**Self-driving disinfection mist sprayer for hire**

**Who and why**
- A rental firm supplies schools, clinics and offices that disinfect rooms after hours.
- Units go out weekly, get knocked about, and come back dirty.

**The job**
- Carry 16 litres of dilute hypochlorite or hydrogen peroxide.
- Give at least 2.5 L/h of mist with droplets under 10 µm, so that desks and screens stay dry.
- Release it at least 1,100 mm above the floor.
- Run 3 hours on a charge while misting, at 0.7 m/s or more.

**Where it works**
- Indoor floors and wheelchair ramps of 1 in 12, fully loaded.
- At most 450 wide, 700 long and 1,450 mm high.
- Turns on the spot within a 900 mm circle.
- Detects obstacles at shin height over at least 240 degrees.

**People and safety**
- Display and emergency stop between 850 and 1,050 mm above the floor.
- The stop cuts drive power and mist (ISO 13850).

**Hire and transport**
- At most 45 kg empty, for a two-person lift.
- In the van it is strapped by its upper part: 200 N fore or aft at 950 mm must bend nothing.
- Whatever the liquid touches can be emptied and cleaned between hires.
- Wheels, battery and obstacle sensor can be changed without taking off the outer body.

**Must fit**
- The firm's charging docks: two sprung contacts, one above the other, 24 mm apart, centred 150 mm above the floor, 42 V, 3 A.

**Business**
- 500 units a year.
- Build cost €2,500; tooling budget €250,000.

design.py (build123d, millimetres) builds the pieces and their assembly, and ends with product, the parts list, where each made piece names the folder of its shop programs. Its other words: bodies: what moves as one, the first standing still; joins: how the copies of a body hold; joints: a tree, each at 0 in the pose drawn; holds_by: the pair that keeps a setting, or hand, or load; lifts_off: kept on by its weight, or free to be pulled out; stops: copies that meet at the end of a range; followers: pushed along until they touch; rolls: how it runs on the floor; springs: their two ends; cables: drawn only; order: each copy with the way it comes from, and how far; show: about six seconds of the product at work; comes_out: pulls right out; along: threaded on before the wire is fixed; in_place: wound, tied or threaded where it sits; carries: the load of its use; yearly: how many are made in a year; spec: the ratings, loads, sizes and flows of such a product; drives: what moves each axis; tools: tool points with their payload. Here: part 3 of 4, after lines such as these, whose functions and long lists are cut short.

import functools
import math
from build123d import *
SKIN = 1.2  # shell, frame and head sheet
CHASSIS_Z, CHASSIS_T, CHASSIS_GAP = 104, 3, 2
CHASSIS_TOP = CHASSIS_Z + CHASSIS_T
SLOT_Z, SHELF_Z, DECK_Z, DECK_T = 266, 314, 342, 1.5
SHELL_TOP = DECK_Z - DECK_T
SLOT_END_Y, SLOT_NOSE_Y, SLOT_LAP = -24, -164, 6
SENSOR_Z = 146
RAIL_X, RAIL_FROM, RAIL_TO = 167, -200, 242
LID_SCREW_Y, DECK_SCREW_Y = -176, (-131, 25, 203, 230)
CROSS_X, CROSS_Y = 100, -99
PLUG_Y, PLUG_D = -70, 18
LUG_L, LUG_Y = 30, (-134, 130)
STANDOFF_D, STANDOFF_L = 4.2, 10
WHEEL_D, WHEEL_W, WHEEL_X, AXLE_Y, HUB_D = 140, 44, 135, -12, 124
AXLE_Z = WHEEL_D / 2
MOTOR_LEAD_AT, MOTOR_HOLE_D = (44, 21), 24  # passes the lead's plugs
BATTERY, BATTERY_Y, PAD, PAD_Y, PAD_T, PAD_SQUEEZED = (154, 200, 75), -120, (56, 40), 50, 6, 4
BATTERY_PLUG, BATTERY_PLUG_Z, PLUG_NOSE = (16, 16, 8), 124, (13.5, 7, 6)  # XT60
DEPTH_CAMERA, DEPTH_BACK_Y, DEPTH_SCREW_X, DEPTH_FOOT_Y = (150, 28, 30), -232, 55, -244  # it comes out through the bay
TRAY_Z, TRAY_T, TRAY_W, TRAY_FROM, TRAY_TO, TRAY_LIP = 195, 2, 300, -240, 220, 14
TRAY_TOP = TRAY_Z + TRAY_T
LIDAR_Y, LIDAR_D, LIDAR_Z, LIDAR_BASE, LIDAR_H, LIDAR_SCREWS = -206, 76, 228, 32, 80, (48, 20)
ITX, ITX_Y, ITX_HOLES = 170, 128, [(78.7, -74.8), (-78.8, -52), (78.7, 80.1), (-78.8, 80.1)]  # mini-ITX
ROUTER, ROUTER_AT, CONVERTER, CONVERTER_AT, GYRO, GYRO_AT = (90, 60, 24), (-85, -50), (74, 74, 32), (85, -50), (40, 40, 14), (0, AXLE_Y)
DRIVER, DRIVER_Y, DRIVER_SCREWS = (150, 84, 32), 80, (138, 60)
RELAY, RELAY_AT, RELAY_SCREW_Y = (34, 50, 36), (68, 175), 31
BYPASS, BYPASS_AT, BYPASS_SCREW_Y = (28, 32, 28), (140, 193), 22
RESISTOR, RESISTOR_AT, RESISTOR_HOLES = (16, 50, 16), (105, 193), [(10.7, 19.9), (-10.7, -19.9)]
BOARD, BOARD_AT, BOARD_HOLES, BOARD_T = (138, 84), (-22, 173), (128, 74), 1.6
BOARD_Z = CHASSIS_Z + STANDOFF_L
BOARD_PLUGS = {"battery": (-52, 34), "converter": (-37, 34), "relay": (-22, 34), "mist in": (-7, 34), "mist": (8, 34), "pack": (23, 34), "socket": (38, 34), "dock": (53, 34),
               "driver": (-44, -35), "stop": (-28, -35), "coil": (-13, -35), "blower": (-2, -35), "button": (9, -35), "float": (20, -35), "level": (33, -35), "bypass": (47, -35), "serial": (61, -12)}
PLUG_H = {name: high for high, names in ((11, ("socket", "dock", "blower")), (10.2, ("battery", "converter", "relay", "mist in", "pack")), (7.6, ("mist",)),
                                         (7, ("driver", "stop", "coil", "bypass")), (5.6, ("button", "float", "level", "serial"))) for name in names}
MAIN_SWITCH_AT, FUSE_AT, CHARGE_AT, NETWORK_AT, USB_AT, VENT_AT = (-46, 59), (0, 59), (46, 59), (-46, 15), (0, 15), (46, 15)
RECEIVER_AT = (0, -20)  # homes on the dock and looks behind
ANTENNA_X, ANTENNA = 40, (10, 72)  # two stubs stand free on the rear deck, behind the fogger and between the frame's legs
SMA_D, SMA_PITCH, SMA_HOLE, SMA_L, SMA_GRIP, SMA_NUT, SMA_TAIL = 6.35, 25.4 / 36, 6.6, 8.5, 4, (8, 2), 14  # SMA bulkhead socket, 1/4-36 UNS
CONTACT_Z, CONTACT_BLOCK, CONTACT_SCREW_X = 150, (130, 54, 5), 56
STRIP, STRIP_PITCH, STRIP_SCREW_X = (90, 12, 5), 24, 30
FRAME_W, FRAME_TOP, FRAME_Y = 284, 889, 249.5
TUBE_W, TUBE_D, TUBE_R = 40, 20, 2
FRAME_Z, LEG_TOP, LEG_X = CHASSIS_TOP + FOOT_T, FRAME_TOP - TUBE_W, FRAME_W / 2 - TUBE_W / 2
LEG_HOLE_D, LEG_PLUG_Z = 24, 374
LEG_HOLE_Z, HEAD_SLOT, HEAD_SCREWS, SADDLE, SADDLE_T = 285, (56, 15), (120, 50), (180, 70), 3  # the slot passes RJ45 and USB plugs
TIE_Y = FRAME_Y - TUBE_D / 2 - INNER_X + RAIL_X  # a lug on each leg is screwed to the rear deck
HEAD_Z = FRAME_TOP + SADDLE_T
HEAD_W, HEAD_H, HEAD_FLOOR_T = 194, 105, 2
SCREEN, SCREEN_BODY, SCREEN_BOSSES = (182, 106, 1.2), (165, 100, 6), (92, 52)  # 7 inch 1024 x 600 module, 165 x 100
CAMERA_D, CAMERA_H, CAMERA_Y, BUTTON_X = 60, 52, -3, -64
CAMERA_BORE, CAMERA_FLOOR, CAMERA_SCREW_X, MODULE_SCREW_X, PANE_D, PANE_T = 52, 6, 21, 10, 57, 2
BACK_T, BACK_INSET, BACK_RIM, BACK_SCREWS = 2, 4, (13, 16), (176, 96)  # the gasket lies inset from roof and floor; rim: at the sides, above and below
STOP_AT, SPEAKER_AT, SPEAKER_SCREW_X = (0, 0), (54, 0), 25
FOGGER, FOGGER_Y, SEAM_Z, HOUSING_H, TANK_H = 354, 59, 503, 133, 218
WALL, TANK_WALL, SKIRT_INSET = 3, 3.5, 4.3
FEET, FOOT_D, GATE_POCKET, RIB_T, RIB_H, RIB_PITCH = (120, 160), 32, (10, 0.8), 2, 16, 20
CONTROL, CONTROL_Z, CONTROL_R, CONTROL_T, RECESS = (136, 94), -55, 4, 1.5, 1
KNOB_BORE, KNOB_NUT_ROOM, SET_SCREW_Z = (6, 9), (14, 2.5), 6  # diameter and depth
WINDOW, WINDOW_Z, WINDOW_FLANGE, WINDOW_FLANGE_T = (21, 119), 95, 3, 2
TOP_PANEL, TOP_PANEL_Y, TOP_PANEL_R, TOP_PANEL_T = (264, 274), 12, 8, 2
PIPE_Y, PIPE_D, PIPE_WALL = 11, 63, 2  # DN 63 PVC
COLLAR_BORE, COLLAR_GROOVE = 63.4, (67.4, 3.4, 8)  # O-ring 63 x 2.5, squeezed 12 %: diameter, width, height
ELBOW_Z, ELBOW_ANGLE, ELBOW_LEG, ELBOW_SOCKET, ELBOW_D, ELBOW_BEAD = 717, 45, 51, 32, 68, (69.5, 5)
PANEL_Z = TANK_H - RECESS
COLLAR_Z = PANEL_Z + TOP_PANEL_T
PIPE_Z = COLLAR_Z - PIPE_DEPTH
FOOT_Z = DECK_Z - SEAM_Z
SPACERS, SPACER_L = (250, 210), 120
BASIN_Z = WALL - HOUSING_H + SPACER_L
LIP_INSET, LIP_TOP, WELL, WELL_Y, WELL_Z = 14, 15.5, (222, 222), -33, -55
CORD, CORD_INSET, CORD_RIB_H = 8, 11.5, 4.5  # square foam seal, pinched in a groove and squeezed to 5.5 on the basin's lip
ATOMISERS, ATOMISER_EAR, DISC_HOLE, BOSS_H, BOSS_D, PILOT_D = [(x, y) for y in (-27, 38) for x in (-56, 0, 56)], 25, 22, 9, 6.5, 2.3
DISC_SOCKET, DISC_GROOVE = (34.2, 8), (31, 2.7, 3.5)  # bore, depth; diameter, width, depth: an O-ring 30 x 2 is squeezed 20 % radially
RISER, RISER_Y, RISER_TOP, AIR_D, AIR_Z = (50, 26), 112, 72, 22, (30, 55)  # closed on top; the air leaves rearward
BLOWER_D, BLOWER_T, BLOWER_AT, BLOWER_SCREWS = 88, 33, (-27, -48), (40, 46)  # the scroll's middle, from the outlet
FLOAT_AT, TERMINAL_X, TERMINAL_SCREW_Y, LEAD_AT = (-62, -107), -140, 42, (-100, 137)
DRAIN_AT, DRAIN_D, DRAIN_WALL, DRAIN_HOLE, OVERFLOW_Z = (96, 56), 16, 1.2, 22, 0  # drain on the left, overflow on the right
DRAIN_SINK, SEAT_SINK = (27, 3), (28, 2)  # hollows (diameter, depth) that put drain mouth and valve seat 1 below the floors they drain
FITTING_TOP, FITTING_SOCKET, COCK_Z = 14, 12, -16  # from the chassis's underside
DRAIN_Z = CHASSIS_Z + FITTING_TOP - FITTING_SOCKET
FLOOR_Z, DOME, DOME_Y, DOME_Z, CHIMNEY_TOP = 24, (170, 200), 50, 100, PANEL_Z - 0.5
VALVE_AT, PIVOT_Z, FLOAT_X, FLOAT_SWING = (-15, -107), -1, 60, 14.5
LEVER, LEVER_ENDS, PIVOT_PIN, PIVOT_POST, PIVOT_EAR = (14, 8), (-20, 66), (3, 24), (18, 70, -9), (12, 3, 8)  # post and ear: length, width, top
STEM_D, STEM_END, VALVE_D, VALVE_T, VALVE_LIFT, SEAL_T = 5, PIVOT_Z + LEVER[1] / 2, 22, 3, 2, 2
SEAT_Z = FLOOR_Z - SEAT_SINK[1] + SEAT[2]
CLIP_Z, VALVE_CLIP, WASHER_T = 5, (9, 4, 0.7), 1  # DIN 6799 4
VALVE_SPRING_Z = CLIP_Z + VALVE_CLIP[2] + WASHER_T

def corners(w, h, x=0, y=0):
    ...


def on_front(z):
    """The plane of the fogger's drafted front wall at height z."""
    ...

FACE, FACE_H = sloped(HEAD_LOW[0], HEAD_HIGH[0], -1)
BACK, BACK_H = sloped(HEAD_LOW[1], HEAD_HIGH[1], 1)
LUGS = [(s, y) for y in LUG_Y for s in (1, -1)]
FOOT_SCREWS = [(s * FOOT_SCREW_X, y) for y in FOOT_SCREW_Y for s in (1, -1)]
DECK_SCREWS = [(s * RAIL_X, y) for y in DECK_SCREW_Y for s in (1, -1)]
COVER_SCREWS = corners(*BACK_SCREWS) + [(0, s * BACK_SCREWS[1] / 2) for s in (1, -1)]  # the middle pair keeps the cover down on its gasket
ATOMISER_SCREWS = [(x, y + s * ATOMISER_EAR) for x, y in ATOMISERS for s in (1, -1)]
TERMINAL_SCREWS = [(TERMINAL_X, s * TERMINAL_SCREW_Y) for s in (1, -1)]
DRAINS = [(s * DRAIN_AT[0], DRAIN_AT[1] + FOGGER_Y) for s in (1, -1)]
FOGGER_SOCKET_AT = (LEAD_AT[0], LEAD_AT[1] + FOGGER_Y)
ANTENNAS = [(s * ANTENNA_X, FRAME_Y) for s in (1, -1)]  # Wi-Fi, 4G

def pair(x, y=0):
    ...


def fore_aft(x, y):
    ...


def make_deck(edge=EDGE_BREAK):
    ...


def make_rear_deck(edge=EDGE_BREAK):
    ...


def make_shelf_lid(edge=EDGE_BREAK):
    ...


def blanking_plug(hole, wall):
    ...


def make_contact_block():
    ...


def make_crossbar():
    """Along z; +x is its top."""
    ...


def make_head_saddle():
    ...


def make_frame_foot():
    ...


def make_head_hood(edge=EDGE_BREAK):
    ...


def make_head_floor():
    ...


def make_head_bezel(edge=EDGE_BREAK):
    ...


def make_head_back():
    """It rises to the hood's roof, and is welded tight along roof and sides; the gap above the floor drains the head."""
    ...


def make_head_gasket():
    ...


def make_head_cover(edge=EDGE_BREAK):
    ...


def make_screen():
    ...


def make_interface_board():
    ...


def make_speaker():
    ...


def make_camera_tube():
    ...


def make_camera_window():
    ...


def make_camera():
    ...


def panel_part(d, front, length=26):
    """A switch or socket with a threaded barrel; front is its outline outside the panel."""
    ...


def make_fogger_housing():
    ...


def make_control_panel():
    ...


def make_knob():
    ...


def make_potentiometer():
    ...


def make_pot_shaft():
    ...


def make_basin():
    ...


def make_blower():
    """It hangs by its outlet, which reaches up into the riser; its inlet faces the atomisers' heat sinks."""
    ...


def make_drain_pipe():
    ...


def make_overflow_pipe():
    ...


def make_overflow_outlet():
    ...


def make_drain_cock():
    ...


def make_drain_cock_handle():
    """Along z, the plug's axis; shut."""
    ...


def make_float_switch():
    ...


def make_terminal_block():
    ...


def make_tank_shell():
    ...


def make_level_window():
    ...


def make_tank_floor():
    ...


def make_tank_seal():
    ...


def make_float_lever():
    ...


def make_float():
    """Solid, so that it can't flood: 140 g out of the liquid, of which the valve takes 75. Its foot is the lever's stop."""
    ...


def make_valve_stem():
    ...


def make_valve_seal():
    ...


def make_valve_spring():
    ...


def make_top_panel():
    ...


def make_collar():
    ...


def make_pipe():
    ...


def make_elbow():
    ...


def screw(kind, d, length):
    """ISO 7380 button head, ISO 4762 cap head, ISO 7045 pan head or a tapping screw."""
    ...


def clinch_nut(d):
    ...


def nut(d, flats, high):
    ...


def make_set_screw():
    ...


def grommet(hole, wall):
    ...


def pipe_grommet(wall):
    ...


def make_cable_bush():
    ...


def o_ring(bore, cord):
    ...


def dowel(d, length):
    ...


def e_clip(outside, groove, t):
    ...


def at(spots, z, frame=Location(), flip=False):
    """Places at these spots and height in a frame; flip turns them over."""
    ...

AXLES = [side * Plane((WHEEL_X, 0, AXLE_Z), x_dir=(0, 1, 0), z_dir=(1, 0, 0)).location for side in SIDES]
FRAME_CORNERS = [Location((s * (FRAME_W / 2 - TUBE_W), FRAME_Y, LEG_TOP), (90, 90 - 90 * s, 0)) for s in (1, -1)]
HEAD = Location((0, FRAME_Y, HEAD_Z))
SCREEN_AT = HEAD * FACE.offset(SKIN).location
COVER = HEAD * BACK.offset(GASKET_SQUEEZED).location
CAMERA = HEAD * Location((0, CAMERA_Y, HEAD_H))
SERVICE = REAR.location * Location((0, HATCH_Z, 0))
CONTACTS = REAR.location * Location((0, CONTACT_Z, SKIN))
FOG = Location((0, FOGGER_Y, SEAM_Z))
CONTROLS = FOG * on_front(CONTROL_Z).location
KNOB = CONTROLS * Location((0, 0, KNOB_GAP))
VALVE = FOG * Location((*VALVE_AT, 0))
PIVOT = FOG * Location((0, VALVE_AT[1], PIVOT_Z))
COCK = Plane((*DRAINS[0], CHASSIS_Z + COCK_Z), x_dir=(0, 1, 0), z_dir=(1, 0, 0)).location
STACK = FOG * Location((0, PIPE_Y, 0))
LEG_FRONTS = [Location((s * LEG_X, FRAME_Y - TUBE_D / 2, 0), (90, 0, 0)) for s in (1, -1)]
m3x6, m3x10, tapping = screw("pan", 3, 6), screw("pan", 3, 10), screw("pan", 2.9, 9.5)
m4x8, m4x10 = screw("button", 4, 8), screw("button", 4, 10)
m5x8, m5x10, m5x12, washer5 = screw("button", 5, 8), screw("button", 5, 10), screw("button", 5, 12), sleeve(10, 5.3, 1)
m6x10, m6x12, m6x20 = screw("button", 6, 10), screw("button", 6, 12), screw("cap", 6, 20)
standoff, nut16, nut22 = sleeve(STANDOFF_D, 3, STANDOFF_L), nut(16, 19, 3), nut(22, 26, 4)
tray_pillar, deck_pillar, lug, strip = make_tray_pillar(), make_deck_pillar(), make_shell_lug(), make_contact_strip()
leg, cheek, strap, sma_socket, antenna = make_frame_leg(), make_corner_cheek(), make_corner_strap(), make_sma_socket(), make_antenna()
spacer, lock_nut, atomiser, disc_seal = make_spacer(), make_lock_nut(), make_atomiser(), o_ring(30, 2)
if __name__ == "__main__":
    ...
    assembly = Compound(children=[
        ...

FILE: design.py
        at([FUSE_AT], SKIN, SERVICE)[0] * panel_part(16, [(10, 0), (10, 3), (7, 3), (7, 10), (0, 10)]),  # Fuse holder-1
        at([CHARGE_AT], SKIN, SERVICE)[0] * panel_part(16, [(10, 0), (10, 2), (8, 2), (8, 6), (6, 6), (6, -4), (0, -4)]),  # Charge socket-1
        at([USB_AT], SKIN, SERVICE)[0] * panel_part(16, [(10, 0), (10, 2), (4, 2), (4, -4), (0, -4)]),  # USB socket-1
        at([RECEIVER_AT], SKIN, SERVICE)[0] * panel_part(22, [(14, 0), (14, 2), (9, 7), (0, 8)]),  # Dock receiver-1
        *[p * sma_socket for p in at(ANTENNAS, SHELL_TOP)],  # SMA socket
        *[p * nut(SMA_D, *SMA_NUT) for p in at(ANTENNAS, DECK_Z)],  # SMA nut
        *[p * antenna for p in at(ANTENNAS, SHELL_TOP + SMA_L - SMA_GRIP)],  # Antenna
        at([FOGGER_SOCKET_AT], DECK_Z)[0] * panel_part(22, [(14, 0), (14, 3), (12, 3), (12, 18), (10.5, 20), (10.5, 42), (7, 48), (0, 48)], 20),  # Fogger socket-1
        at(DRAINS, CHASSIS_Z)[0] * make_drain_cock(),  # Drain cock-1
        COCK * make_drain_cock_handle(),  # Drain cock handle-1
        at(DRAINS, CHASSIS_Z)[1] * make_overflow_outlet(),  # Overflow outlet-1
        at(DRAINS, DRAIN_Z)[0] * make_drain_pipe(),  # Drain pipe-1
        at(DRAINS, DRAIN_Z)[1] * make_overflow_pipe(),  # Overflow pipe-1
        *[p * nut22 for p in at([MAIN_SWITCH_AT, NETWORK_AT, RECEIVER_AT], 0, SERVICE, True) + at([STOP_AT], 0, COVER, True) + at([FOGGER_SOCKET_AT], SHELL_TOP, flip=True) + at(DRAINS, CHASSIS_TOP)],  # Large panel nut
        *[p * nut16 for p in at([FUSE_AT, CHARGE_AT, USB_AT], 0, SERVICE, True) + at([(BUTTON_X, 0)], -SKIN, CAMERA, True)],  # Small panel nut
        CONTACTS * make_contact_block(),  # Contact block-1
        *[p * strip for p in at(fore_aft(0, STRIP_PITCH / 2), CONTACT_BLOCK[2], CONTACTS)],  # Charge contact
        *[p * m4x10 for p in at(corners(2 * STRIP_SCREW_X, STRIP_PITCH), 0, CONTACTS, True)],  # Contact screw
        *[p * m4x10 for p in at(pair(CONTACT_SCREW_X), CONTACT_BLOCK[2], CONTACTS)],  # Block screw
        Location((0, 0, SHELL_TOP)) * make_deck(),  # Deck-1
        Location((0, 0, SHELL_TOP)) * make_rear_deck(),  # Rear deck-1
        *[p * clinch_nut(5) for p in at(corners(*FEET, 0, FOGGER_Y), SHELL_TOP, flip=True)],  # Deck nut
        Location((0, PLUG_Y, DECK_Z)) * blanking_plug(PLUG_D, DECK_T),  # Deck plug-1
        *[p * pipe_grommet(DECK_T) for p in at(DRAINS, DECK_Z)],  # Deck grommet
        Location((0, 0, SHELL_TOP)) * make_shelf_lid(),  # Shelf lid-1
        *[p * m4x8 for p in at(DECK_SCREWS + pair(LEG_X, TIE_Y), DECK_Z) + at(pair(RAIL_X, LID_SCREW_Y), SHELL_TOP + SKIN)],  # Deck screw
        *[p * m4x8 for p in at(pair(CROSS_X, CROSS_Y), DECK_Z)],  # Cross rail screw
        Location((0, 0, CHASSIS_TOP)) * make_frame_foot(),  # Frame foot-1
        *[p * m6x10 for p in at(FOOT_SCREWS, CHASSIS_Z, flip=True)],  # Foot screw, thread lock
        *[p * leg for p in at(pair(LEG_X, FRAME_Y), FRAME_Z)],  # Frame leg
        *[Plane((x + LUG_L / 2, y, SHELL_TOP), x_dir=(0, -1, 0), z_dir=(0, 0, -1)).location * lug for x, y in pair(LEG_X, FRAME_Y - TUBE_D / 2)],  # Frame lug
        *[p * Location((0, LEG_HOLE_Z, 0)) * grommet(LEG_HOLE_D, SKIN) for p in LEG_FRONTS],  # Leg grommet
        *[p * Location((0, LEG_PLUG_Z, 0)) * blanking_plug(LEG_HOLE_D, SKIN) for p in LEG_FRONTS],  # Leg plug
        Location((0, FRAME_Y, FRAME_TOP)) * make_head_saddle(),  # Head saddle-1
        Location((FRAME_W / 2 - TUBE_W, FRAME_Y, FRAME_TOP - TUBE_W / 2), (0, -90, 0)) * make_crossbar(),  # Crossbar-1
        *[p * strap for p in FRAME_CORNERS],  # Corner strap
        *[p * Location((0, 0, s * (TUBE_D - SKIN) / 2)) * cheek for p in FRAME_CORNERS for s in (1, -1)],  # Corner cheek
        HEAD * make_head_hood(),  # Head hood-1
        HEAD * make_head_floor(),  # Head floor-1
        HEAD * FACE.location * make_head_bezel(),  # Head bezel-1
        HEAD * BACK.offset(-BACK_T).location * make_head_back(),  # Head back-1
        HEAD * Location((0, 0, HEAD_FLOOR_T)) * make_cable_bush(),  # Cable bush-1
        *[p * clinch_nut(5) for p in at(corners(*HEAD_SCREWS), HEAD_FLOOR_T, HEAD)],  # Head nut
        *[p * m5x8 for p in at(corners(*HEAD_SCREWS), -SADDLE_T, HEAD, True)],  # Head screw, thread lock
        SCREEN_AT * make_screen(),  # Touch screen-1
        at([(0, 0)], -SCREEN_BODY[2] - 5, SCREEN_AT)[0] * make_interface_board(),  # Interface board-1
        *[p * m3x6 for p in at(corners(*SCREEN_BOSSES), -SCREEN_BODY[2] - 5 - BOARD_T, SCREEN_AT, True)],  # Interface screw
        CAMERA * make_camera_tube(),  # Camera tube-1
        CAMERA * Location((0, 0, CAMERA_FLOOR)) * make_camera(),  # Ceiling camera-1
        CAMERA * Location((0, 0, CAMERA_H - PANE_T)) * make_camera_window(),  # Camera window-1
        *[p * m3x10 for p in at(fore_aft(0, MODULE_SCREW_X), 0, CAMERA, True)],  # Camera screw
        *[p * m4x8 for p in at(pair(CAMERA_SCREW_X), -SKIN, CAMERA, True)],  # Tube screw
        CAMERA * Location((BUTTON_X, 0, 0)) * panel_part(16, [(9, 0), (8, 1.5), (6, 1.5), (6, 1), (0, 1)]),  # Power button-1
        HEAD * BACK.location * make_head_gasket(),  # Head gasket-1
        *[p * clinch_nut(4) for p in at(COVER_SCREWS, -BACK_T, HEAD * BACK.location, True)],  # Back nut
        *[p * washer5 for p in at(COVER_SCREWS, 0, HEAD * BACK.location)],  # Gasket stop washer
        COVER * make_head_cover(),  # Head cover-1
        *[p * m4x8 for p in at(COVER_SCREWS, SKIN, COVER)],  # Cover screw
        at([STOP_AT], SKIN, COVER)[0] * panel_part(22, [(14, 0), (14, 5), (9, 5), (9, 10), (16, 10), (16, 16), (11, 20), (0, 21)], 32),  # Emergency stop button-1
        at([SPEAKER_AT], 0, COVER)[0] * make_speaker(),  # Speaker-1
        *[p * m3x6 for p in at(fore_aft(0, SPEAKER_SCREW_X), SKIN, COVER * Location(SPEAKER_AT))],  # Speaker screw
        FOG * make_fogger_housing(),  # Fogger housing-1
        *[p * washer5 for p in at(corners(*FEET), FOOT_Z + WALL, FOG) + at(corners(*SPACERS), -HOUSING_H - 1, FOG)],  # Housing washer
        *[p * m5x12 for p in at(corners(*FEET), FOOT_Z + WALL + 1, FOG)],  # Housing screw
        *[p * spacer for p in at(corners(*SPACERS), WALL - HOUSING_H, FOG)],  # Fogger spacer

        *[p * lock_nut for p in at(corners(*SPACERS), -HOUSING_H - 1, FOG, True)],  # Spacer nut
        CONTROLS * Location((0, 0, -RECESS)) * make_control_panel(),  # Control panel-1
        CONTROLS * Location((0, 0, -WALL)) * make_potentiometer(),  # Potentiometer-1
        CONTROLS * Location((0, 0, -WALL)) * make_pot_shaft(),  # Potentiometer shaft-1
        CONTROLS * Location((0, 0, CONTROL_T - RECESS)) * nut(7, 10, 2),  # Potentiometer nut-1
        KNOB * make_knob(),  # Mist knob-1
        KNOB * Location((0, -11.5, SET_SCREW_Z), (90, 0, 0)) * make_set_screw(),  # Set screw-1
        at([(TERMINAL_X, 0)], BASIN_Z - BOSS_H, FOG)[0] * make_terminal_block(),  # Terminal block-1
        *[p * tapping for p in at(TERMINAL_SCREWS, BASIN_Z - BOSS_H - 2, FOG, True)],  # Terminal screw
        FOG * make_basin(),  # Basin-1
        *[p * pipe_grommet(WALL) for p in at([DRAIN_AT], WELL_Z - DRAIN_SINK[1], FOG) + at(pair(*DRAIN_AT)[1:], WELL_Z, FOG)],  # Well grommet
        *[p * washer5 for p in at(corners(*SPACERS), BASIN_Z + WALL, FOG)],  # Basin sealing washer
        *[p * m5x12 for p in at(corners(*SPACERS), BASIN_Z + WALL + 1, FOG)],  # Basin screw
        *[p * atomiser for p in at(ATOMISERS, WELL_Z - WALL, FOG)],  # Atomiser
        *[p * disc_seal for p in at(ATOMISERS, WELL_Z - WALL - DISC_GROOVE[2], FOG)],  # Atomiser seal
        *[p * tapping for p in at(ATOMISER_SCREWS, WELL_Z - WALL - BOSS_H - 2, FOG, True)],  # Atomiser screw
        at([(0, RISER_Y)], BASIN_Z - BOSS_H, FOG)[0] * make_blower(),  # Blower-1
        *[p * tapping for p in at(corners(*BLOWER_SCREWS, 0, RISER_Y), BASIN_Z - BOSS_H - 2, FOG, True)],  # Blower screw
        at([FLOAT_AT], WELL_Z, FOG)[0] * make_float_switch(),  # Float switch-1
        at([FLOAT_AT], WELL_Z + 0.8, FOG)[0] * o_ring(8, 2),  # Float seal-1
        at([FLOAT_AT], WELL_Z - WALL, FOG, True)[0] * nut(8, 13, 4),  # Float nut-1
        FOG * make_tank_shell(),  # Tank shell-1
        FOG * on_front(WINDOW_Z).location * make_level_window(),  # Level window-1
        FOG * make_tank_floor(),  # Tank floor-1
        FOG * Location((0, 0, FLOOR_Z - WALL - CORD)) * make_tank_seal(),  # Tank seal-1
        PIVOT * make_float_lever(),  # Float lever-1
        PIVOT * Location((0, PIVOT_PIN[1] / 2, 0), (90, 0, 0)) * dowel(*PIVOT_PIN),  # Lever pin-1
        PIVOT * Location((FLOAT_X, 0, -LEVER[1] / 2)) * make_float(),  # Float-1
        PIVOT * Location((FLOAT_X, 0, LEVER[1] / 2)) * screw("pan", 2.9, 16),  # Float screw-1
        VALVE * make_valve_stem(),  # Valve stem-1
        VALVE * Location((0, 0, SEAT_Z + VALVE_LIFT)) * make_valve_seal(),  # Valve seal-1
        VALVE * Location((0, 0, VALVE_SPRING_Z)) * make_valve_spring(),  # Valve spring-1
        VALVE * Location((0, 0, VALVE_SPRING_Z - WASHER_T)) * washer5,  # Valve washer-1
        VALVE * Location((0, 0, CLIP_Z)) * e_clip(*VALVE_CLIP),  # Valve clip-1
        FOG * Location((0, TOP_PANEL_Y, PANEL_Z)) * make_top_panel(),  # Top panel-1
        STACK * Location((0, 0, COLLAR_Z)) * make_collar(),  # Collar-1
        STACK * Location((0, 0, COLLAR_Z + COLLAR_GROOVE[2])) * o_ring(PIPE_D, 2.5),  # Pipe seal-1
        STACK * Location((0, 0, PIPE_Z)) * make_pipe(),  # Mist pipe-1
        STACK * Location((0, 0, ELBOW_Z)) * make_elbow(),  # Outlet elbow-1
    ])


# ======== Product

WHITE, BLACK, GLOSS = "#f6f6f8 paint", "#2b2b2d paint", "#f3f3f7 plastic"


def made(name, material, finish, **more):
    return {name: {"folder": name.lower().replace(" ", "_"), "material": material, "finish": finish, **more}}


def bought(what, *names, **more):
    return {name: {"bought": what, **more} for name in names}


def tapped(d, spots, z0, z1, pitch=None, male=False):
    return [{"male": male, "d": d, "pitch": pitch or {3: 0.5, 5: 0.8}[d], "from": [*p, z0], "to": [*p, z1]} for p in spots]


def barrel(d):
    return tapped(d, [(0, 0)], 0, -12, 1, True)


def n(name, last, first=1):
    return [f"{name}-{k}" for k in range(first, last + 1)]


def point(frame, x=0, y=0, z=0):
    return list((frame * Location((x, y, z))).position)


def normal(frame, way=1):
    return list(Plane(frame).z_dir * way)


def put(what, way=(0, 0, 1), travel=30):
    return {"put": [what] if isinstance(what, str) else what, "from": list(way), "travel": travel}


def group(name, first, *steps):
    return {"group": name, "steps": [{"put": [first] if isinstance(first, str) else first}, *steps]}


ABOVE, BELOW, BEHIND, AHEAD = (0, 0, 1), (0, 0, -1), (0, 1, 0), (0, -1, 0)
HUB_MOTOR = "5.5 inch hub motor 36 V 150 W, 4 N m, with Hall sensors and 1024-line encoder"
CASTER = "swivel plate caster 65 mm, 40 kg"
POT = "potentiometer 10 k with switch, 300 degrees"
COMPUTER = "mini-ITX computer 12 V 20 W, 32 GB, Wi-Fi"
DRAIN_COCK = "PVC bulkhead drain cock for 16 mm pipe, 9 mm bore, M22x1, with hose tail"
HANDS = ("left", "right")
CORNERS = ("front left", "front right", "rear left", "rear right")


def drive_steps(k):
    """The posts are screwed tight while they stand in the carrier's bushes; the clips keep the springs on them."""
    two = lambda name, after=0: n(name, 2 * k + after, 2 * k + after - 1)
    return [group(f"carrier {k}", f"Wheel carrier-{k}", put(two("Guide bush")), put([f"Hub motor stator-{k}", f"Hub motor rotor-{k}", f"Tyre-{k}", *two("Hub motor bearing")]),
                  put(f"Shaft clamp-{k}"), put(two("Clamp screw, thread lock"))),
            group(f"drive {k}", f"Wheel guard-{k}", put(two("Droop washer")), put(f"@carrier {k}", ABOVE, 110), put(two("Guide post"), ABOVE, 110), put(two("Post screw, thread lock"), BELOW),
                  put(two("Spring washer"), ABOVE, 90), put(two("Wheel spring"), ABOVE, 90), put(two("Spring washer", 4)), put(two("Post clip"), normal(AXLES[k - 1], -1), 25)),
            put(f"@drive {k}", BELOW, 160), put(n("Guard screw, thread lock", 4 * k, 4 * k - 3), BELOW, 80)]


RISE_Y, UNIT_Z, DRIVER_X, DRIVER_Z, COAX_Z = TRAY_TO + 5, TRAY_TOP + 17, DRIVER[0] / 2 - 13, CHASSIS_TOP + 17, 310  # where the cables run and end
SOCKETS_X, SOCKETS_Y, PLUG_BACK_Y, TERMINAL_Z = 65, ITX_Y - ITX / 2, BATTERY_Y + BATTERY[1] / 2 + BATTERY_PLUG[1], BASIN_Z - BOSS_H - 16
LEADS = (("red", 1.5), ("black", -1.5))


def cable(d, colour, *points, start="frame"):
    """A cable from point to point, its corners bent to three diameters; start is the body that its first end rides on."""
    spots = [Vector(*p) for p in points]
    legs = [(b - a).normalized() for a, b in zip(spots, spots[1:])]
    through = [(spots[0], legs[0])]
    for corner, before, after in zip(spots[1:], legs, legs[1:]):
        setback = 3.1 * d * math.tan(math.radians(before.get_angle(after) / 2))
        through += [(corner - before * setback, before), (corner + after * setback, after)]
    through.append((spots[-1], legs[-1]))
    return {"d": d, "finish": f"{colour} rubber", "through": [[start if k == 0 else "frame", list(p), list(way)] for k, (p, way) in enumerate(through)]}


def from_plug(name, z, dx=0):
    """Up from a plug of the power board."""
    x, y = BOARD_AT[0] + BOARD_PLUGS[name][0] + dx, BOARD_AT[1] + BOARD_PLUGS[name][1]
    return [(x, y, BOARD_Z + BOARD_T + PLUG_H[name]), (x, y, z)]


def from_hatch(spot, dx=0, dz=0, y=RISE_Y):
    """Forward from a part on the service cover."""
    back = point(SERVICE, spot[0] - dx, spot[1] + dz, SKIN - 26)
    return [back, (back[0], y, back[2])]


def from_relay(dx, dy, z):
    return [(RELAY_AT[0] + dx, RELAY_AT[1] + dy, h) for h in (CHASSIS_TOP + RELAY[2], z)]


def from_bypass(dx, dy, z):
    return upright(BYPASS_AT[0] + dx, BYPASS_AT[1] + dy, BOARD_Z + BYPASS[2], z)


def from_driver(x, y, z):
    return upright(x, y, CHASSIS_TOP + DRIVER[2], z)


def from_resistor(way, z):
    x, y = RESISTOR_AT[0], RESISTOR_AT[1] + way * RESISTOR[1] / 2
    return [(x, y, DRIVER_Z), *upright(x, y + 9 * way, DRIVER_Z, z)]


def from_battery(x, z):
    return [(x, PLUG_BACK_Y, BATTERY_PLUG_Z), *upright(x, PLUG_BACK_Y + 18, BATTERY_PLUG_Z, z)]


def upright(x, y, z0, z1):
    return [(x, y, z0), (x, y, z1)]


def up_leg(x, dy, dz, head_x, z):
    """Into a frame leg, along the crossbar and up into the head; a draw wire is laid in each half before the corners are closed."""
    y, bar = FRAME_Y + dy, FRAME_TOP - TUBE_W / 2 + dz
    return [(x, FRAME_Y - 40, LEG_HOLE_Z + dz), (x, y, LEG_HOLE_Z + dz), (x, y, bar), *upright(head_x, FRAME_Y, bar, HEAD_Z + z)]


def to_fogger(k, name):
    """From the power board through the tray to the fogger's socket."""
    (x, y), pins, z = (-110 - 4 * k, 180 + 6 * k), corners(6, 6, *FOGGER_SOCKET_AT)[k], 154 + 6 * k
    return [*from_plug(name, z), *upright(x, y, z, 215), *upright(*pins, 265, DECK_Z - 20)]


def in_fogger(*spots):
    return [point(FOG, *p) for p in spots]


def from_terminals(dx, y, z):
    return upright(TERMINAL_X + dx, y, TERMINAL_Z, z)


def to_atomiser(k):
    (x, y), z = ATOMISERS[k], WELL_Z - 25
    lane = y - 30 - 4 * (k % 3)
    return in_fogger(*from_terminals(7, max(lane, -24 - 4 * k), z), (-100, lane, z), (x, lane, z), (x, y - 18, z))


def on_interface(x, y, off=0):
    return point(SCREEN_AT, x, y, -SCREEN_BODY[2] - 11 - BOARD_T - off)


# Rails; nothing on board is over 42 V, so no piece is earthed
#   37 V (42 V full), 20 A: battery > XT60 plug > panel fuse > main switch > relay pole 1 > bypass relay > motor driver, 2 x 7 A at peak (13.5 A in a phase); 2.5 mm2.
#   The 1.5 ohm resistor lies across the bypass relay: it holds the inrush to 28 A, and the controller closes the bypass once the driver's bus is within 2 V.
#   37 V, 10 A: main switch > power board F1 > Q4 > converter (1.1 A), and relay pole 2 > mist converter (4.7 A at 30 V) > 36 V > six atomisers (3.7 A) > Q1.
#   Charging, 42 V 3 A: socket J2 and dock J15 have a diode each, so neither makes the other live; F2 and J16 lead to the battery's side of the main switch.
#   12 V, 5 A: converter > navigation computer, router, lidar and the head's interface board. USB 5 V: computer > both cameras, gyroscope and dock receiver.
#   12 V, 1.1 A and 5 V, 20 mA: power board U1 and U2 > relay coils, blower, the driver's logic, controller.
# Drivers and inputs
#   Hub motors: driver channels 1 and 2; phases (1 mm2), Hall sensors and encoder share the lead through each shaft, whose plugs pass a grommet and go into the driver.
#   Emergency stop: J6. One contact feeds both relay coils (J7, J17) and, through a diode, the blower's Q3; the other feeds the driver's enable (J18), without which the driver shorts the windings.
#   Released, the relay cuts drives and atomisers and empties the bus through the resistor; a bus that stays up shows a welded contact, and bars the next start.
#   Power button: J9; the controller halts the computer and opens Q4, also under 31 V, and 10 mA remain. Serial link to the computer: J12.
#   Blower: Q3, J8. Float switch: J10. Mist knob: J11. Screen and speaker: interface board. The head's leads plug in behind its cover.
#   Antennas: a coaxial lead from each SMA socket, the left to the computer's Wi-Fi, the right to the 4G router.
#   Plugs of the power board: J1, J3, J4 and J14 are alike, with plus on pin 1 and ground on pin 2, and so are the two charge inlets; every other has a series or pin count of its own.
# A lead with several cores is one cable
CABLES = [
    cable(3.6, "red", *from_battery(4, 176), (4, 120, 176), *upright(-16, RISE_Y, 176, 250), *from_hatch(FUSE_AT, -3)[::-1]),
    cable(3.6, "red", *from_hatch(FUSE_AT, 3, y=212), *from_hatch(MAIN_SWITCH_AT, -5, y=212)[::-1]),
    cable(3.6, "red", *from_hatch(MAIN_SWITCH_AT, 4, -4), *upright(64, RISE_Y, 245, 189), *from_plug("battery", 189, -2.5)[::-1]),
    cable(3.6, "red", *from_hatch(MAIN_SWITCH_AT, 4, 4), *upright(76, RISE_Y, 255, 165), *from_relay(8, 17, 165)[::-1]),
    cable(3.6, "red", *from_relay(12, 4, 158), *from_bypass(-8, 4, 158)[::-1]),
    cable(3.6, "red", *from_bypass(-8, -10, 166), (80, 150, 166), *from_driver(57, 112, 166)[::-1]),
    cable(3.6, "black", *from_battery(-5, 156), *from_driver(-5, 50, 156)[::-1]),
    cable(3.6, "black", *from_driver(-45, 112, 151), *from_plug("battery", 151, 2.5)[::-1]),
    cable(2.5, "red", *from_relay(12, 10, 152), *from_resistor(1, 152)[::-1]),
    cable(2.5, "red", *from_resistor(-1, 152), *from_bypass(-10, -4, 152)[::-1]),
    cable(2.5, "black", *from_relay(8, -17, 154), *from_driver(45, 112, 154)[::-1]),
    cable(1.6, "grey", *from_plug("pack", 146, 2.5), *from_driver(35, 116, 146)[::-1]),
    cable(2.5, "red", *from_plug("pack", 183, -2.5), *upright(22, RISE_Y, 183, 250), *from_hatch(MAIN_SWITCH_AT, -3, -6)[::-1]),
    cable(4, "black", *from_hatch(CHARGE_AT, y=RISE_Y - 1), (-46, RISE_Y - 1, 145), *from_plug("socket", 145)[::-1]),
    *[cable(2.5, colour, *[point(CONTACTS, -STRIP_SCREW_X, s * STRIP_PITCH / 2, d) for d in (-1, -25)], *from_plug("dock", 146 + 8 * s, -4 * s)[::-1]) for colour, s in (("red", 1), ("black", -1))],
    cable(4, "black", *from_plug("converter", 182), (60, 95, 182), *upright(116, 76, 182, UNIT_Z), (116, CONVERTER_AT[1] + CONVERTER[1] / 2, UNIT_Z)),
    cable(4, "orange", *from_plug("relay", 164), (20, 192, 164), *from_relay(-8, 17, 164)[::-1]),
    cable(4, "orange", *from_relay(-8, 0, 176), (72, 104, 176), *upright(122, 90, 176, 222), (128, 20, 222), (128, -112, 222), (CONVERTER[0] / 2, -112, 222)),
    cable(4, "orange", *from_plug("mist in", 170), (66, 90, 170), *upright(128, 76, 170, 222), (136, 20, 222), (136, -124, 222), (CONVERTER[0] / 2, -124, 222)),
    cable(3, "blue", *from_plug("coil", 134), (-30, 175, 140), *from_relay(-8, -17, 160)[::-1]),
    cable(3, "blue", *from_plug("bypass", 160), *from_bypass(8, -10, 160)[::-1]),
    cable(4, "blue", *from_plug("driver", 154), *from_driver(-57, 100, 154)[::-1]),
    *[cable(7, "black", (s * (WHEEL_X - 45), AXLE_Y, AXLE_Z), (s * 64, AXLE_Y, AXLE_Z), *upright(*spot, 66, 165), *from_driver(s * 45, 68, 165)[::-1], start=f"{hand} carrier")
      for s, hand, spot in zip((1, -1), HANDS, pair(*MOTOR_LEAD_AT))],
    cable(4, "grey", (-DRIVER_X, 84, DRIVER_Z), *upright(-82, 84, DRIVER_Z, 174), *upright(-120, 80, 174, UNIT_Z), (-SOCKETS_X, 59, UNIT_Z)),
    cable(3, "grey", *from_plug("serial", 188), (70, 96, 188), *upright(115, 88, 188, 230), (SOCKETS_X + 20, 52, UNIT_Z), (SOCKETS_X, 52, UNIT_Z)),
    cable(4, "black", (-DEPTH_CAMERA[0] / 2, -248, SENSOR_Z), *upright(-100, -248, SENSOR_Z, UNIT_Z), (-138, -130, UNIT_Z), (-138, 48, UNIT_Z), (-SOCKETS_X, 48, UNIT_Z)),
    cable(3, "grey", *from_hatch(RECEIVER_AT, y=RISE_Y + 1), (12, RISE_Y + 1, 222), *upright(12, 204, 222, TRAY_Z + STANDOFF_L + BOARD_T)),
    cable(4, "yellow", (54, CONVERTER_AT[1] + CONVERTER[1] / 2, UNIT_Z), (54, SOCKETS_Y, UNIT_Z)),
    cable(4, "yellow", (CONVERTER_AT[0] - CONVERTER[0] / 2, -60, UNIT_Z), (ROUTER_AT[0] + ROUTER[0] / 2, -60, UNIT_Z)),
    cable(4, "yellow", (60, CONVERTER_AT[1] - CONVERTER[1] / 2, UNIT_Z), (60, -165, 210), (7, -180, 209), *upright(7, LIDAR_Y, 209, LIDAR_Z)),
    cable(5, "blue", (-70, ROUTER_AT[1] - ROUTER[1] / 2, UNIT_Z), (-70, -160, 210), (-7, -175, 209), *upright(-7, LIDAR_Y, 209, LIDAR_Z)),
    cable(5, "blue", (-50, ROUTER_AT[1] + ROUTER[1] / 2, UNIT_Z), (-50, SOCKETS_Y, UNIT_Z)),
    cable(5, "blue", *from_hatch(NETWORK_AT, y=212), (40, 185, 244), (-90, 40, 244), (-90, 5, UNIT_Z), (-90, ROUTER_AT[1] + ROUTER[1] / 2, UNIT_Z)),
    cable(4, "grey", (0, GYRO_AT[1] + GYRO[1] / 2, 207), (0, 18, 207), (0, 32, UNIT_Z), (0, SOCKETS_Y, UNIT_Z)),
    cable(4, "grey", *from_hatch(USB_AT, y=200), (0, 200, TRAY_Z + STANDOFF_L + BOARD_T)),
    cable(2.8, "black", *upright(*ANTENNAS[0], SHELL_TOP - SMA_TAIL, COAX_Z), *upright(32, 205, COAX_Z, TRAY_Z + STANDOFF_L + BOARD_T)),
    cable(2.8, "black", *upright(*ANTENNAS[1], SHELL_TOP - SMA_TAIL, COAX_Z), (-ANTENNA_X, 150, COAX_Z), (-98, 60, 254), *upright(-104, -40, 254, TRAY_TOP + ROUTER[2])),
    # up the frame to the head
    cable(4, "yellow", (106, CONVERTER_AT[1] + CONVERTER[1] / 2, 222), (106, 20, 222), (112, 70, 250), (112, 150, 270), *up_leg(LEG_X + 5, 0, -4, 14, 33), on_interface(18, 0)),
    cable(4, "black", *upright(40, SOCKETS_Y + 11, 222.6, 262), *up_leg(LEG_X - 4, 3, 3, 5, 60), point(CAMERA, 0, 0, -15), point(CAMERA, 0, 0, CAMERA_FLOOR)),
    cable(4.5, "blue", (-120, ROUTER_AT[1] + ROUTER[1] / 2, UNIT_Z), (-120, 8, UNIT_Z), (-141, 70, 250), (-141, 160, 282), *up_leg(-LEG_X - 5, 0, -3, -11, 33), on_interface(-12, 0)),
    cable(3, "red", *from_plug("stop", 184), *upright(-120, 166, 184, 292), *up_leg(-LEG_X + 1, 4, 4, -3, 19), point(COVER, *STOP_AT, SKIN - 32)),
    cable(3, "grey", *from_plug("button", 178), *upright(-108, 168, 178, 278), *up_leg(-LEG_X + 5, -4, -5, -19, 48), *[point(CAMERA, BUTTON_X, 0, z) for z in (-50, -26)]),
    *[cable(1.6, colour, on_interface(-28 - d, 10), on_interface(-28 - d, 10, 25), *[point(COVER, SPEAKER_AT[0] + d, SPEAKER_AT[1], z) for z in (-40, -18)]) for colour, d in LEADS],
    cable(1, "orange", point(SCREEN_AT, 60, 0, -SCREEN_BODY[2]), on_interface(60, 0, -3), on_interface(35, 0, -3)),
    # fogger
    *[cable(3.2, colour, *to_fogger(k, name)) for k, (name, colour) in enumerate((("mist", "orange"), ("level", "grey"), ("float", "grey"), ("blower", "yellow")))],
    # the basin is wired on the bench; its trunk lead and the knob's lead plug in, and their loops let it stand beside the housing
    cable(8, "black", *in_fogger(*upright(*LEAD_AT, FOOT_Z + 48, -85), (-160, 130, -85), (-160, -140, -92), (-150, -140, -32), (TERMINAL_X - 6, 6 - TERMINAL_SCREW_Y, TERMINAL_Z + 5))),
    cable(3, "grey", *in_fogger(*from_terminals(-6, -18, -104), (-146, -135, -104), (110, -135, -104), (110, -160, -101)), *[point(CONTROLS, 0, v, -WALL - 7) for v in (-46, -12)]),
    *[cable(3, "orange", *to_atomiser(k)) for k in range(len(ATOMISERS))],
    *[cable(1.6, colour, *in_fogger(*from_terminals(7 + d, 28, -75 + d), (-112, 85, -75 + d), *[(BLOWER_AT[0] - BLOWER_D / 2 - run, RISER_Y + d, BASIN_Z - BOSS_H + BLOWER_AT[1]) for run in (14, 0)])) for colour, d in LEADS],
    cable(3, "grey", *in_fogger(*from_terminals(-6, -30, -90), *upright(*FLOAT_AT, -90, WELL_Z - 14))),
]

product = {
    "name": "Mobile disinfection mist sprayer robot",
    "yearly": 500,
    "pieces": {
        **made("Chassis", "mild steel S235", BLACK), **made("Wheel guard", "steel DC01", BLACK), **made("Spring bridge", "steel DC01", BLACK), **made("Bridge web", "steel DC01", BLACK),
        **made("Guide post", "hardened shaft steel", "chrome"), **made("Wheel carrier", "aluminium 6061-T6", "aluminium"), **made("Shaft clamp", "aluminium 6061-T6", "aluminium"),
        **made("Wheel spring", "spring steel", "zinc steel"), **made("Battery pad", "foam", "black foam"), **made("Battery door", "aluminium 5052-H32", BLACK),
        **made("Battery strap", "steel DC01", BLACK), **made("Camera bracket", "steel DC01", "zinc steel"), **made("Lidar bracket", "steel DC01", "zinc steel"),
        **made("Tray pillar", "aluminium 6061-T6", "aluminium"), **made("Deck pillar", "aluminium 6061-T6", "aluminium"), **made("Electronics tray", "aluminium 5052-H32", "aluminium"),
        **made("Power board", "FR4", "green"),
        **{k: v for name in ("Base shell", "Front shell", "Slot floor", "Slot wall", "Shelf", "Deck", "Rear deck", "Shelf lid", "Service cover", "Corner strap", "Corner cheek",
                             "Head hood", "Head floor", "Head bezel", "Head back", "Head cover") for k, v in made(name, "steel DC01", WHITE).items()},
        **{k: v for name in ("Left rail", "Right rail", "Cross rail", "Shell lug", "Frame foot", "Frame leg", "Crossbar", "Head saddle") for k, v in made(name, "mild steel S235", WHITE).items()},
        **made("Contact block", "acetal (POM)", "black plastic"), **made("Charge contact", "brass C360", "nickel"), **made("Head gasket", "foam", "black foam"),
        **made("Seam gasket", "foam", "black foam"), **made("Frame lug", "mild steel S235", WHITE, folder="shell_lug"),
        **made("Camera tube", "aluminium 6061-T6", WHITE), **made("Camera window", "acrylic", "#58585a plastic"),
        **made("Fogger housing", "ABS", GLOSS), **made("Control panel", "ABS", "#262628 plastic"), **made("Mist knob", "aluminium 6061-T6", "#dcdcde paint"),
        **made("Basin", "PP", GLOSS), **made("Tank shell", "PP", GLOSS), **made("Level window", "PP", "#333335 plastic"),
        **made("Tank floor", "PP", GLOSS), **made("Valve seal", "rubber FKM", "black rubber"), **made("Valve stem", "PP", GLOSS), **made("Float lever", "PP", GLOSS), **made("Float", "PP", GLOSS),
        **made("Top panel", "PVC", "#39393b plastic"), **made("Collar", "PVC", GLOSS), **made("Mist pipe", "PVC", GLOSS),
        **made("Drain pipe", "PVC", "grey plastic"), **made("Overflow pipe", "PVC", "grey plastic"),
        **bought("compression spring 0.6 x 9 x 15.5, 0.47 N/mm, stainless steel 316", "Valve spring", finish="stainless steel", material="stainless steel 316", grams=0.4),
        **bought(DRAIN_COCK, "Drain cock", finish="grey plastic", material="PVC", grams=22, threads=tapped(22, [(0, 0)], 0, FITTING_TOP, 1, True)),
        **bought(DRAIN_COCK, "Drain cock handle", finish="red plastic", material="PVC", grams=8),
        **bought("PVC bulkhead outlet for 16 mm pipe, M22x1", "Overflow outlet", finish="grey plastic", material="PVC", grams=8, threads=tapped(22, [(0, 0)], 0, FITTING_TOP, 1, True)),
        **bought("top-hat grommet FKM, 16 mm pipe in a 22 mm hole", "Well grommet", finish="black rubber", material="rubber FKM", grams=3),
        **bought("top-hat grommet EPDM, 16 mm pipe in a 22 mm hole", "Deck grommet", finish="black rubber", material="rubber EPDM", grams=2),
        **bought("PVC elbow 45 degrees DN 63", "Outlet elbow", finish=GLOSS, material="PVC", grams=75),
        **bought(HUB_MOTOR, "Hub motor stator", finish="steel", material="steel", grams=1050),
        **bought(HUB_MOTOR, "Hub motor rotor", finish="aluminium", material="aluminium", grams=750),
        **bought(HUB_MOTOR, "Hub motor bearing", finish="steel", material="steel", grams=30),
        **bought(HUB_MOTOR, "Tyre", finish="#2a2a2a rubber", material="rubber", grams=170),
        **bought(CASTER, "Caster mount", finish=BLACK, material="steel", grams=150), **bought(CASTER, "Caster fork", finish=BLACK, material="steel", grams=130),
        **bought(CASTER, "Caster wheel", finish="#303032 plastic", material="polyurethane", grams=70),
        **bought("linear ball bushing LM12LUU, 12 x 21 x 57, sealed", "Guide bush", finish="steel", material="steel", grams=80),
        **bought("polymer flange bush 12 x 14 x 5", "Post bush", finish="dark grey plastic", material="acetal (POM)", grams=0.6),
        **bought("small washer ISO 7092 M12, 13 x 20 x 2", "Spring washer", finish="zinc steel", material="steel", grams=2.8), **bought("DIN6799 9", "Post clip"),
        **bought("self-adhesive rubber washer 12 x 22 x 1.5", "Droop washer", finish="black rubber", material="rubber NBR", grams=1), **bought("FOOT 12x10", "Bump buffer"),
        **bought("lithium-ion battery 37 V 20.8 Ah, 10S8P 18650, with protection board, thermistor and XT60 socket", "Battery", finish="#1f62c4 plastic", grams=4200),
        **bought("XT60 plug, 30 A", "Battery plug", finish="yellow plastic", grams=5), **bought("hook-and-loop cinch belt 25 x 600", "Battery belt", finish="black fabric", material="fabric", grams=14),
        **bought("two-channel hub motor driver 24-48 V, 2 x 15 A, with 12 V logic supply and enable input", "Motor driver", finish="black paint", material="aluminium", grams=380),
        **bought("power relay, two changeover poles 48 V DC 30 A, 12 V coil", "Relay", finish="black plastic", grams=70),
        **bought("power relay, one make contact 48 V DC 30 A, 12 V coil", "Bypass relay", finish="black plastic", grams=35),
        **bought("wirewound resistor 1.5 ohm 50 W, aluminium case", "Brake resistor", finish="aluminium", material="aluminium", grams=32),
        **bought(COMPUTER, "Navigation computer", finish="#1d6b3a plastic", grams=260), **bought(COMPUTER, "Computer heat sink", finish="aluminium", material="aluminium", grams=150),
        **bought("4G router 12 V 3 W, with Ethernet switch", "Router", finish="dark grey plastic", grams=130, threads=tapped(3, pair(ROUTER[0] / 2 - 8), 0, 8)),
        **bought("DC-DC converter 36 V to 12 V 60 W", "Converter", finish="aluminium", material="aluminium", grams=240, threads=tapped(3, pair(CONVERTER[0] / 2 - 8), 0, 8)),
        **bought("buck-boost DC-DC converter 28-45 V to 36 V 150 W", "Mist converter", finish="aluminium", material="aluminium", grams=280, threads=tapped(3, pair(CONVERTER[0] / 2 - 8), 0, 8)),
        **bought("gyroscope module, USB 5 V", "Gyroscope", finish="black plastic", grams=30, threads=tapped(3, pair(GYRO[0] / 2 - 8), 0, 8)),
        **bought("infrared dock receiver and range sensor 22 mm, USB 5 V", "Dock receiver", finish="#2c1416 plastic", grams=20, threads=barrel(22)),
        **bought("lidar scanner 905 nm, 25 m, 270 degrees, 12 V 4 W", "Lidar", finish="#161618 plastic", grams=260, threads=tapped(3, corners(*LIDAR_SCREWS), 0, 8)),
        **bought("depth camera, 75 mm baseline, USB 5 V 2 W", "Depth camera", finish="black plastic", grams=130, threads=tapped(3, pair(DEPTH_SCREW_X), 0, 8)),
        **bought("infrared camera, USB 5 V 1 W", "Ceiling camera", finish="black plastic", grams=35, threads=tapped(3, fore_aft(0, MODULE_SCREW_X), 0, 8)),
        **bought("7 inch touch screen 1024 x 600, 2 W", "Touch screen", finish="#cdf8ff plastic", grams=190, threads=tapped(3, corners(*SCREEN_BOSSES), -SCREEN_BODY[2] - 5, 2 - SCREEN_BODY[2])),
        **bought("display computer 12 V 4 W, 1 GB, 8 GB flash", "Interface board", finish="#1d6b3a plastic", grams=55),
        **bought("speaker 4 ohm 3 W", "Speaker", finish="black plastic", grams=30, threads=tapped(3, fore_aft(0, SPEAKER_SCREW_X), 0, -5)),
        **bought("emergency stop switch 22 mm, latching, two normally closed contacts", "Emergency stop button", finish="red plastic", grams=40, threads=barrel(22)),
        **bought("push button switch 16 mm", "Power button", finish="#2c2c2e plastic", grams=12, threads=barrel(16)),
        **bought("rotary main switch 22 mm, 48 V DC 25 A", "Main switch", finish="black plastic", grams=40, threads=barrel(22)),
        **bought("RJ45 panel socket 22 mm", "Network socket", finish="black plastic", grams=18, threads=barrel(22)),
        **bought("panel fuse holder 16 mm with 20 A fuse", "Fuse holder", finish="black plastic", grams=14, threads=barrel(16)),
        **bought("GX16 charge socket 42 V 3 A", "Charge socket", finish="nickel", grams=14, threads=barrel(16)),
        **bought("micro-USB panel socket 16 mm", "USB socket", finish="black plastic", grams=10, threads=barrel(16)),
        **bought("stub antenna for 4G and Wi-Fi, 10 x 72, with SMA plug", "Antenna", finish="black plastic", grams=9, threads=tapped(SMA_D, [(0, 0)], 0, SMA_GRIP, SMA_PITCH)),
        **bought("SMA bulkhead socket 1/4-36, sealed IP67, crimped on RG316", "SMA socket", finish="nickel", material="brass", grams=5, threads=tapped(SMA_D, [(0, 0)], 0, SMA_L, SMA_PITCH, True)),
        **bought("panel nut 1/4-36", "SMA nut", finish="nickel", material="brass", grams=0.4, threads=tapped(SMA_D, [(0, 0)], 0, SMA_NUT[1], SMA_PITCH)),
        **bought("sealed panel socket 22 mm with its plug, 9 poles 5 A, IP68", "Fogger socket", finish="black plastic", grams=40, threads=barrel(22)),
        **bought("panel nut M22x1", "Large panel nut", finish="nickel", material="brass", grams=6, threads=tapped(22, [(0, 0)], 0, 4, 1)),
        **bought("panel nut M16x1", "Small panel nut", finish="nickel", material="brass", grams=3, threads=tapped(16, [(0, 0)], 0, 3, 1)),
        **bought("panel nut M7x0.75", "Potentiometer nut", finish="nickel", material="brass", grams=1, threads=tapped(7, [(0, 0)], 0, 2, 0.75)),
        **bought("oblong grommet 26 x 50", "Slot grommet", finish="black rubber", material="rubber EPDM", grams=3), **bought("open grommet 24 x 20", "Leg grommet", finish="black rubber", material="rubber EPDM", grams=2),
        **bought("oblong nylon cable bush 56 x 15", "Cable bush", finish="black plastic", material="PA6", grams=2),
        **bought("open grommet 24 x 20 for 3 mm plate", "Motor grommet", finish="black rubber", material="rubber EPDM", grams=2),
        **bought("blanking grommet 24 mm", "Leg plug", finish="black rubber", material="rubber EPDM", grams=3),
        **bought("EPDM foam cord 8 x 8, soft, semi-closed cells", "Tank seal", finish="black foam", material="foam", grams=10),
        **bought("bonded sealing washer M5, stainless with FKM lip", "Basin sealing washer", finish="stainless steel", material="stainless steel 316", grams=0.5),
        **bought("blanking grommet 18 mm", "Deck plug", finish="#46566a rubber", material="rubber EPDM", grams=2),
        **bought(POT, "Potentiometer", finish="zinc steel", grams=14, threads=tapped(7, [(0, 0)], 0, 6, 0.75, True)), **bought(POT, "Potentiometer shaft", finish="aluminium", grams=3),
        **bought("hex spacer M5 x 120, male-female", "Fogger spacer", finish="aluminium", material="aluminium", grams=28, threads=tapped(5, [(0, 0)], 0, -10, male=True) + tapped(5, [(0, 0)], SPACER_L, SPACER_L - 12)),
        **bought("ultrasonic atomiser 1.7 MHz, 20 mm disc, 36 V 22 W, 0.5 L/h, with oscillator and heat sink", "Atomiser", finish="aluminium", grams=60),
        **bought("radial blower fan 97 x 33, 12 V 10 W, 50 m3/h, 350 Pa, IP55", "Blower", finish="black plastic", grams=180), **bought("terminal block 12-way 10 A", "Terminal block", finish="grey plastic", grams=35),
        **bought("float switch, PP, M8 stem", "Float switch", finish="white plastic", material="PP", grams=10, threads=tapped(8, [(0, 0)], 0, -14, 1.25, True)),
        **bought("ORING 30x2", "Atomiser seal", material="rubber FKM"), **bought("ORING 8x2", "Float seal", material="rubber FKM"), **bought("ORING 63x2.5", "Pipe seal", material="rubber FKM"),
        **bought("ISO4035 M8", "Float nut", material="stainless steel 316", finish="stainless steel"), **bought("ISO4026 M4x10", "Set screw"),
        **{k: v for what, name in (("ISO7089 M5", "Valve washer"), ("DIN6799 4", "Valve clip"), ("ISO2338 3x24", "Lever pin"), ("TAPPING 2.9x16", "Float screw"))
           for k, v in bought(what, name, material="stainless steel 316", finish="stainless steel").items()},
        **bought("CLINCH M6", "Caster nut"), **bought("CLINCH M5", "Deck nut", "Head nut", "Guard nut", "Door nut"), **bought("CLINCH M4", "Chassis nut", "Bracket nut", "Tray nut", "Shell nut", "Block nut", "Back nut"),
        **bought("STANDOFF M3x10", "Chassis standoff", "Computer standoff"),
        **bought("ISO7089 M5", "Housing washer", "Gasket stop washer", material="stainless steel 304", finish="stainless steel"), **bought("ISO7040 M5", "Spacer nut", material="stainless steel 304", finish="stainless steel"),
        **bought("ISO7380 M6x10", "Caster screw, thread lock", "Foot screw, thread lock", finish="blackened steel"), **bought("ISO7380 M6x12", "Post screw, thread lock", finish="blackened steel"),
        **bought("ISO4762 M6x20", "Clamp screw, thread lock"), **bought("ISO7380 M5x12", "Pillar screw"), **bought("ISO7380 M5x12", "Basin screw", "Housing screw", material="stainless steel 316", finish="stainless steel"),
        **bought("ISO7380 M5x8", "Guard screw, thread lock", "Head screw, thread lock", finish="blackened steel"),
        **bought("ISO7380 M5x10", "Door screw, thread lock", finish="blackened steel"), **bought("ISO7380 M4x8", "Cross rail screw", finish="blackened steel"),
        **bought("ISO7380 M4x8", "Bracket screw", "Driver screw, thread lock", "Lidar bracket screw", "Shell screw", "Service screw", "Deck screw", "Tube screw", "Cover screw", finish="stainless steel"),
        **bought("ISO7380 M4x10", "Block screw", "Contact screw", finish="stainless steel"), **bought("ISO7045 M3x10", "Camera screw", "Bypass screw"),
        **bought("ISO7045 M3x6", "Depth camera screw", "Board screw", "Resistor screw", "Computer screw", "Unit screw", "Lidar screw", "Interface screw", "Speaker screw"),
        **bought("TAPPING 2.9x9.5", "Terminal screw", "Atomiser screw", "Blower screw"),
    },
    "bodies": {
        "frame": ["Chassis-1"],
        **{f"{hand} carrier": [f"Wheel carrier-{k}", f"Shaft clamp-{k}", f"Hub motor stator-{k}", *[c for name in ("Guide bush", "Spring washer", "Clamp screw, thread lock") for c in n(name, 2 * k, 2 * k - 1)]]
           for k, hand in enumerate(HANDS, 1)},
        **{f"{hand} wheel": [f"Hub motor rotor-{k}", f"Tyre-{k}", *n("Hub motor bearing", 2 * k, 2 * k - 1)] for k, hand in enumerate(HANDS, 1)},
        **{f"{corner} fork": [f"Caster fork-{k}"] for k, corner in enumerate(CORNERS, 1)},
        **{f"{corner} caster": [f"Caster wheel-{k}"] for k, corner in enumerate(CORNERS, 1)},
        "knob": ["Mist knob-1", "Potentiometer shaft-1", "Set screw-1"],
        "tank": ["Tank shell-1", "Level window-1", "Tank floor-1", "Tank seal-1"],
        "lid": ["Top panel-1", "Collar-1", "Pipe seal-1"],  # it is lifted off, and the tank is filled where it stands
        "float": ["Float lever-1", "Lever pin-1", "Float-1", "Float screw-1"],
        "cock": ["Drain cock handle-1"],
        "valve": ["Valve stem-1", "Valve seal-1", "Valve washer-1", "Valve clip-1"],
        "outlet": ["Mist pipe-1", "Outlet elbow-1"],
    },
    "joins": [
        # Nuts and standoffs clinch into the sheet; bushes are sold oversize, are drawn as pressed, and bear on a flange or lip
        *[[c, f"{host}-1", "press"] for host, copies in (
            ("Chassis", n("Caster nut", 16) + n("Guard nut", 8) + n("Door nut", 4) + n("Chassis nut", 6) + n("Chassis standoff", 8)), ("Camera bracket", n("Bracket nut", 2)),
            ("Electronics tray", n("Computer standoff", 4) + n("Tray nut", 2)), ("Base shell", n("Shell nut", 4)), ("Service cover", n("Block nut", 2)),
            ("Deck", n("Deck nut", 4)), ("Head floor", n("Head nut", 4) + ["Cable bush-1"]), ("Head back", n("Back nut", 6))) for c in copies],

        *[[c, f"{host}-{k}", "press"] for bush, host in (("Guide bush", "Wheel carrier"), ("Post bush", "Spring bridge")) for k in (1, 2) for c in n(bush, 2 * k, 2 * k - 1)],
        ["Lever pin-1", "Float lever-1", "press"], ["Battery plug-1", "Battery-1", "press"], ["Battery belt-1", "Battery strap-1", "tie"],
        # self-adhesive
        *[[c, host, "glue"] for host, copies in (("Chassis-1", n("Bump buffer", 2)), ("Battery door-1", n("Battery pad", 2)), ("Battery strap-1", n("Battery pad", 4, 3)), ("Wheel guard-1", n("Droop washer", 2)),
                                                 ("Wheel guard-2", n("Droop washer", 4, 3)), ("Head bezel-1", ["Touch screen-1"]),
                                                 ("Cross rail-2", ["Seam gasket-1"]), ("Cross rail-3", ["Seam gasket-2"])) for c in copies],
        # TIG seams, made before coating; those that show are ground flush
        *[[c, "Chassis-1", "weld"] for c in n("Spring bridge", 2) + n("Bridge web", 4) + ["Battery strap-1"]], *[[c, f"Spring bridge-{k}", "weld"] for k in (1, 2) for c in n("Bridge web", 2 * k, 2 * k - 1)],
        *[[f"{a}-1", f"{b}-1", "weld"] for a, b in (("Front shell", "Base shell"), ("Slot floor", "Front shell"), ("Slot wall", "Slot floor"), ("Slot wall", "Base shell"), ("Shelf", "Slot wall"), ("Shelf", "Base shell"),
                                                    ("Left rail", "Base shell"), ("Left rail", "Shelf"), ("Right rail", "Base shell"), ("Right rail", "Shelf"), ("Head saddle", "Crossbar"),
                                                    ("Head floor", "Head hood"), ("Head back", "Head hood"), ("Head bezel", "Head hood"))],
        *[[c, f"{hand} rail-1", "weld"] for c in n("Cross rail", 3) for hand in ("Left", "Right")],
        *[[f"Shell lug-{k}", "Front shell-1" if y < SLOT_END_Y else "Base shell-1", "weld"] for k, (_, y) in enumerate(LUGS, 1)],
        *[[c, f"Frame leg-{k}", "weld"] for k in (1, 2) for c in ("Frame foot-1", f"Frame lug-{k}")],
        *[[c, other, "weld"] for k in (1, 2) for c in (f"Corner strap-{k}", *n("Corner cheek", 2 * k, 2 * k - 1)) for other in (f"Frame leg-{k}", "Crossbar-1")],
        *[[c, f"Corner strap-{k}", "weld"] for k in (1, 2) for c in n("Corner cheek", 2 * k, 2 * k - 1)],
        # Hot-gas welds with PP rod, which need no melt allowance: round the window's flange from inside, then in the floor's bevel from below, scraped flush
        ["Tank floor-1", "Tank shell-1", "weld"], ["Level window-1", "Tank shell-1", "weld"],
        *[[f"{part}-{k}", f"Frame leg-{k}", "snap"] for k in (1, 2) for part in ("Leg grommet", "Leg plug")], *[[c, "Electronics tray-1", "snap"] for c in n("Slot grommet", 3)],
        ["Deck plug-1", "Deck-1", "snap"], *[[c, f"{host}-1", "snap"] for name, host in (("Motor grommet", "Chassis"), ("Deck grommet", "Deck"), ("Well grommet", "Basin")) for c in n(name, 2)],
        ["Camera window-1", "Camera tube-1", "glue"],  # silicone
        *[[f"{a}-1", f"{b}-1", "glue"] for a, b in (("Outlet elbow", "Mist pipe"), ("Collar", "Top panel"), ("Drain pipe", "Drain cock"), ("Overflow pipe", "Overflow outlet"))],  # PVC cement
        ["Pipe seal-1", "Collar-1", "press"], ["Tank seal-1", "Tank floor-1", "press"], ["Valve seal-1", "Valve stem-1", "press"],  # two are squeezed in grooves, the last is stretched on its stem
    ],
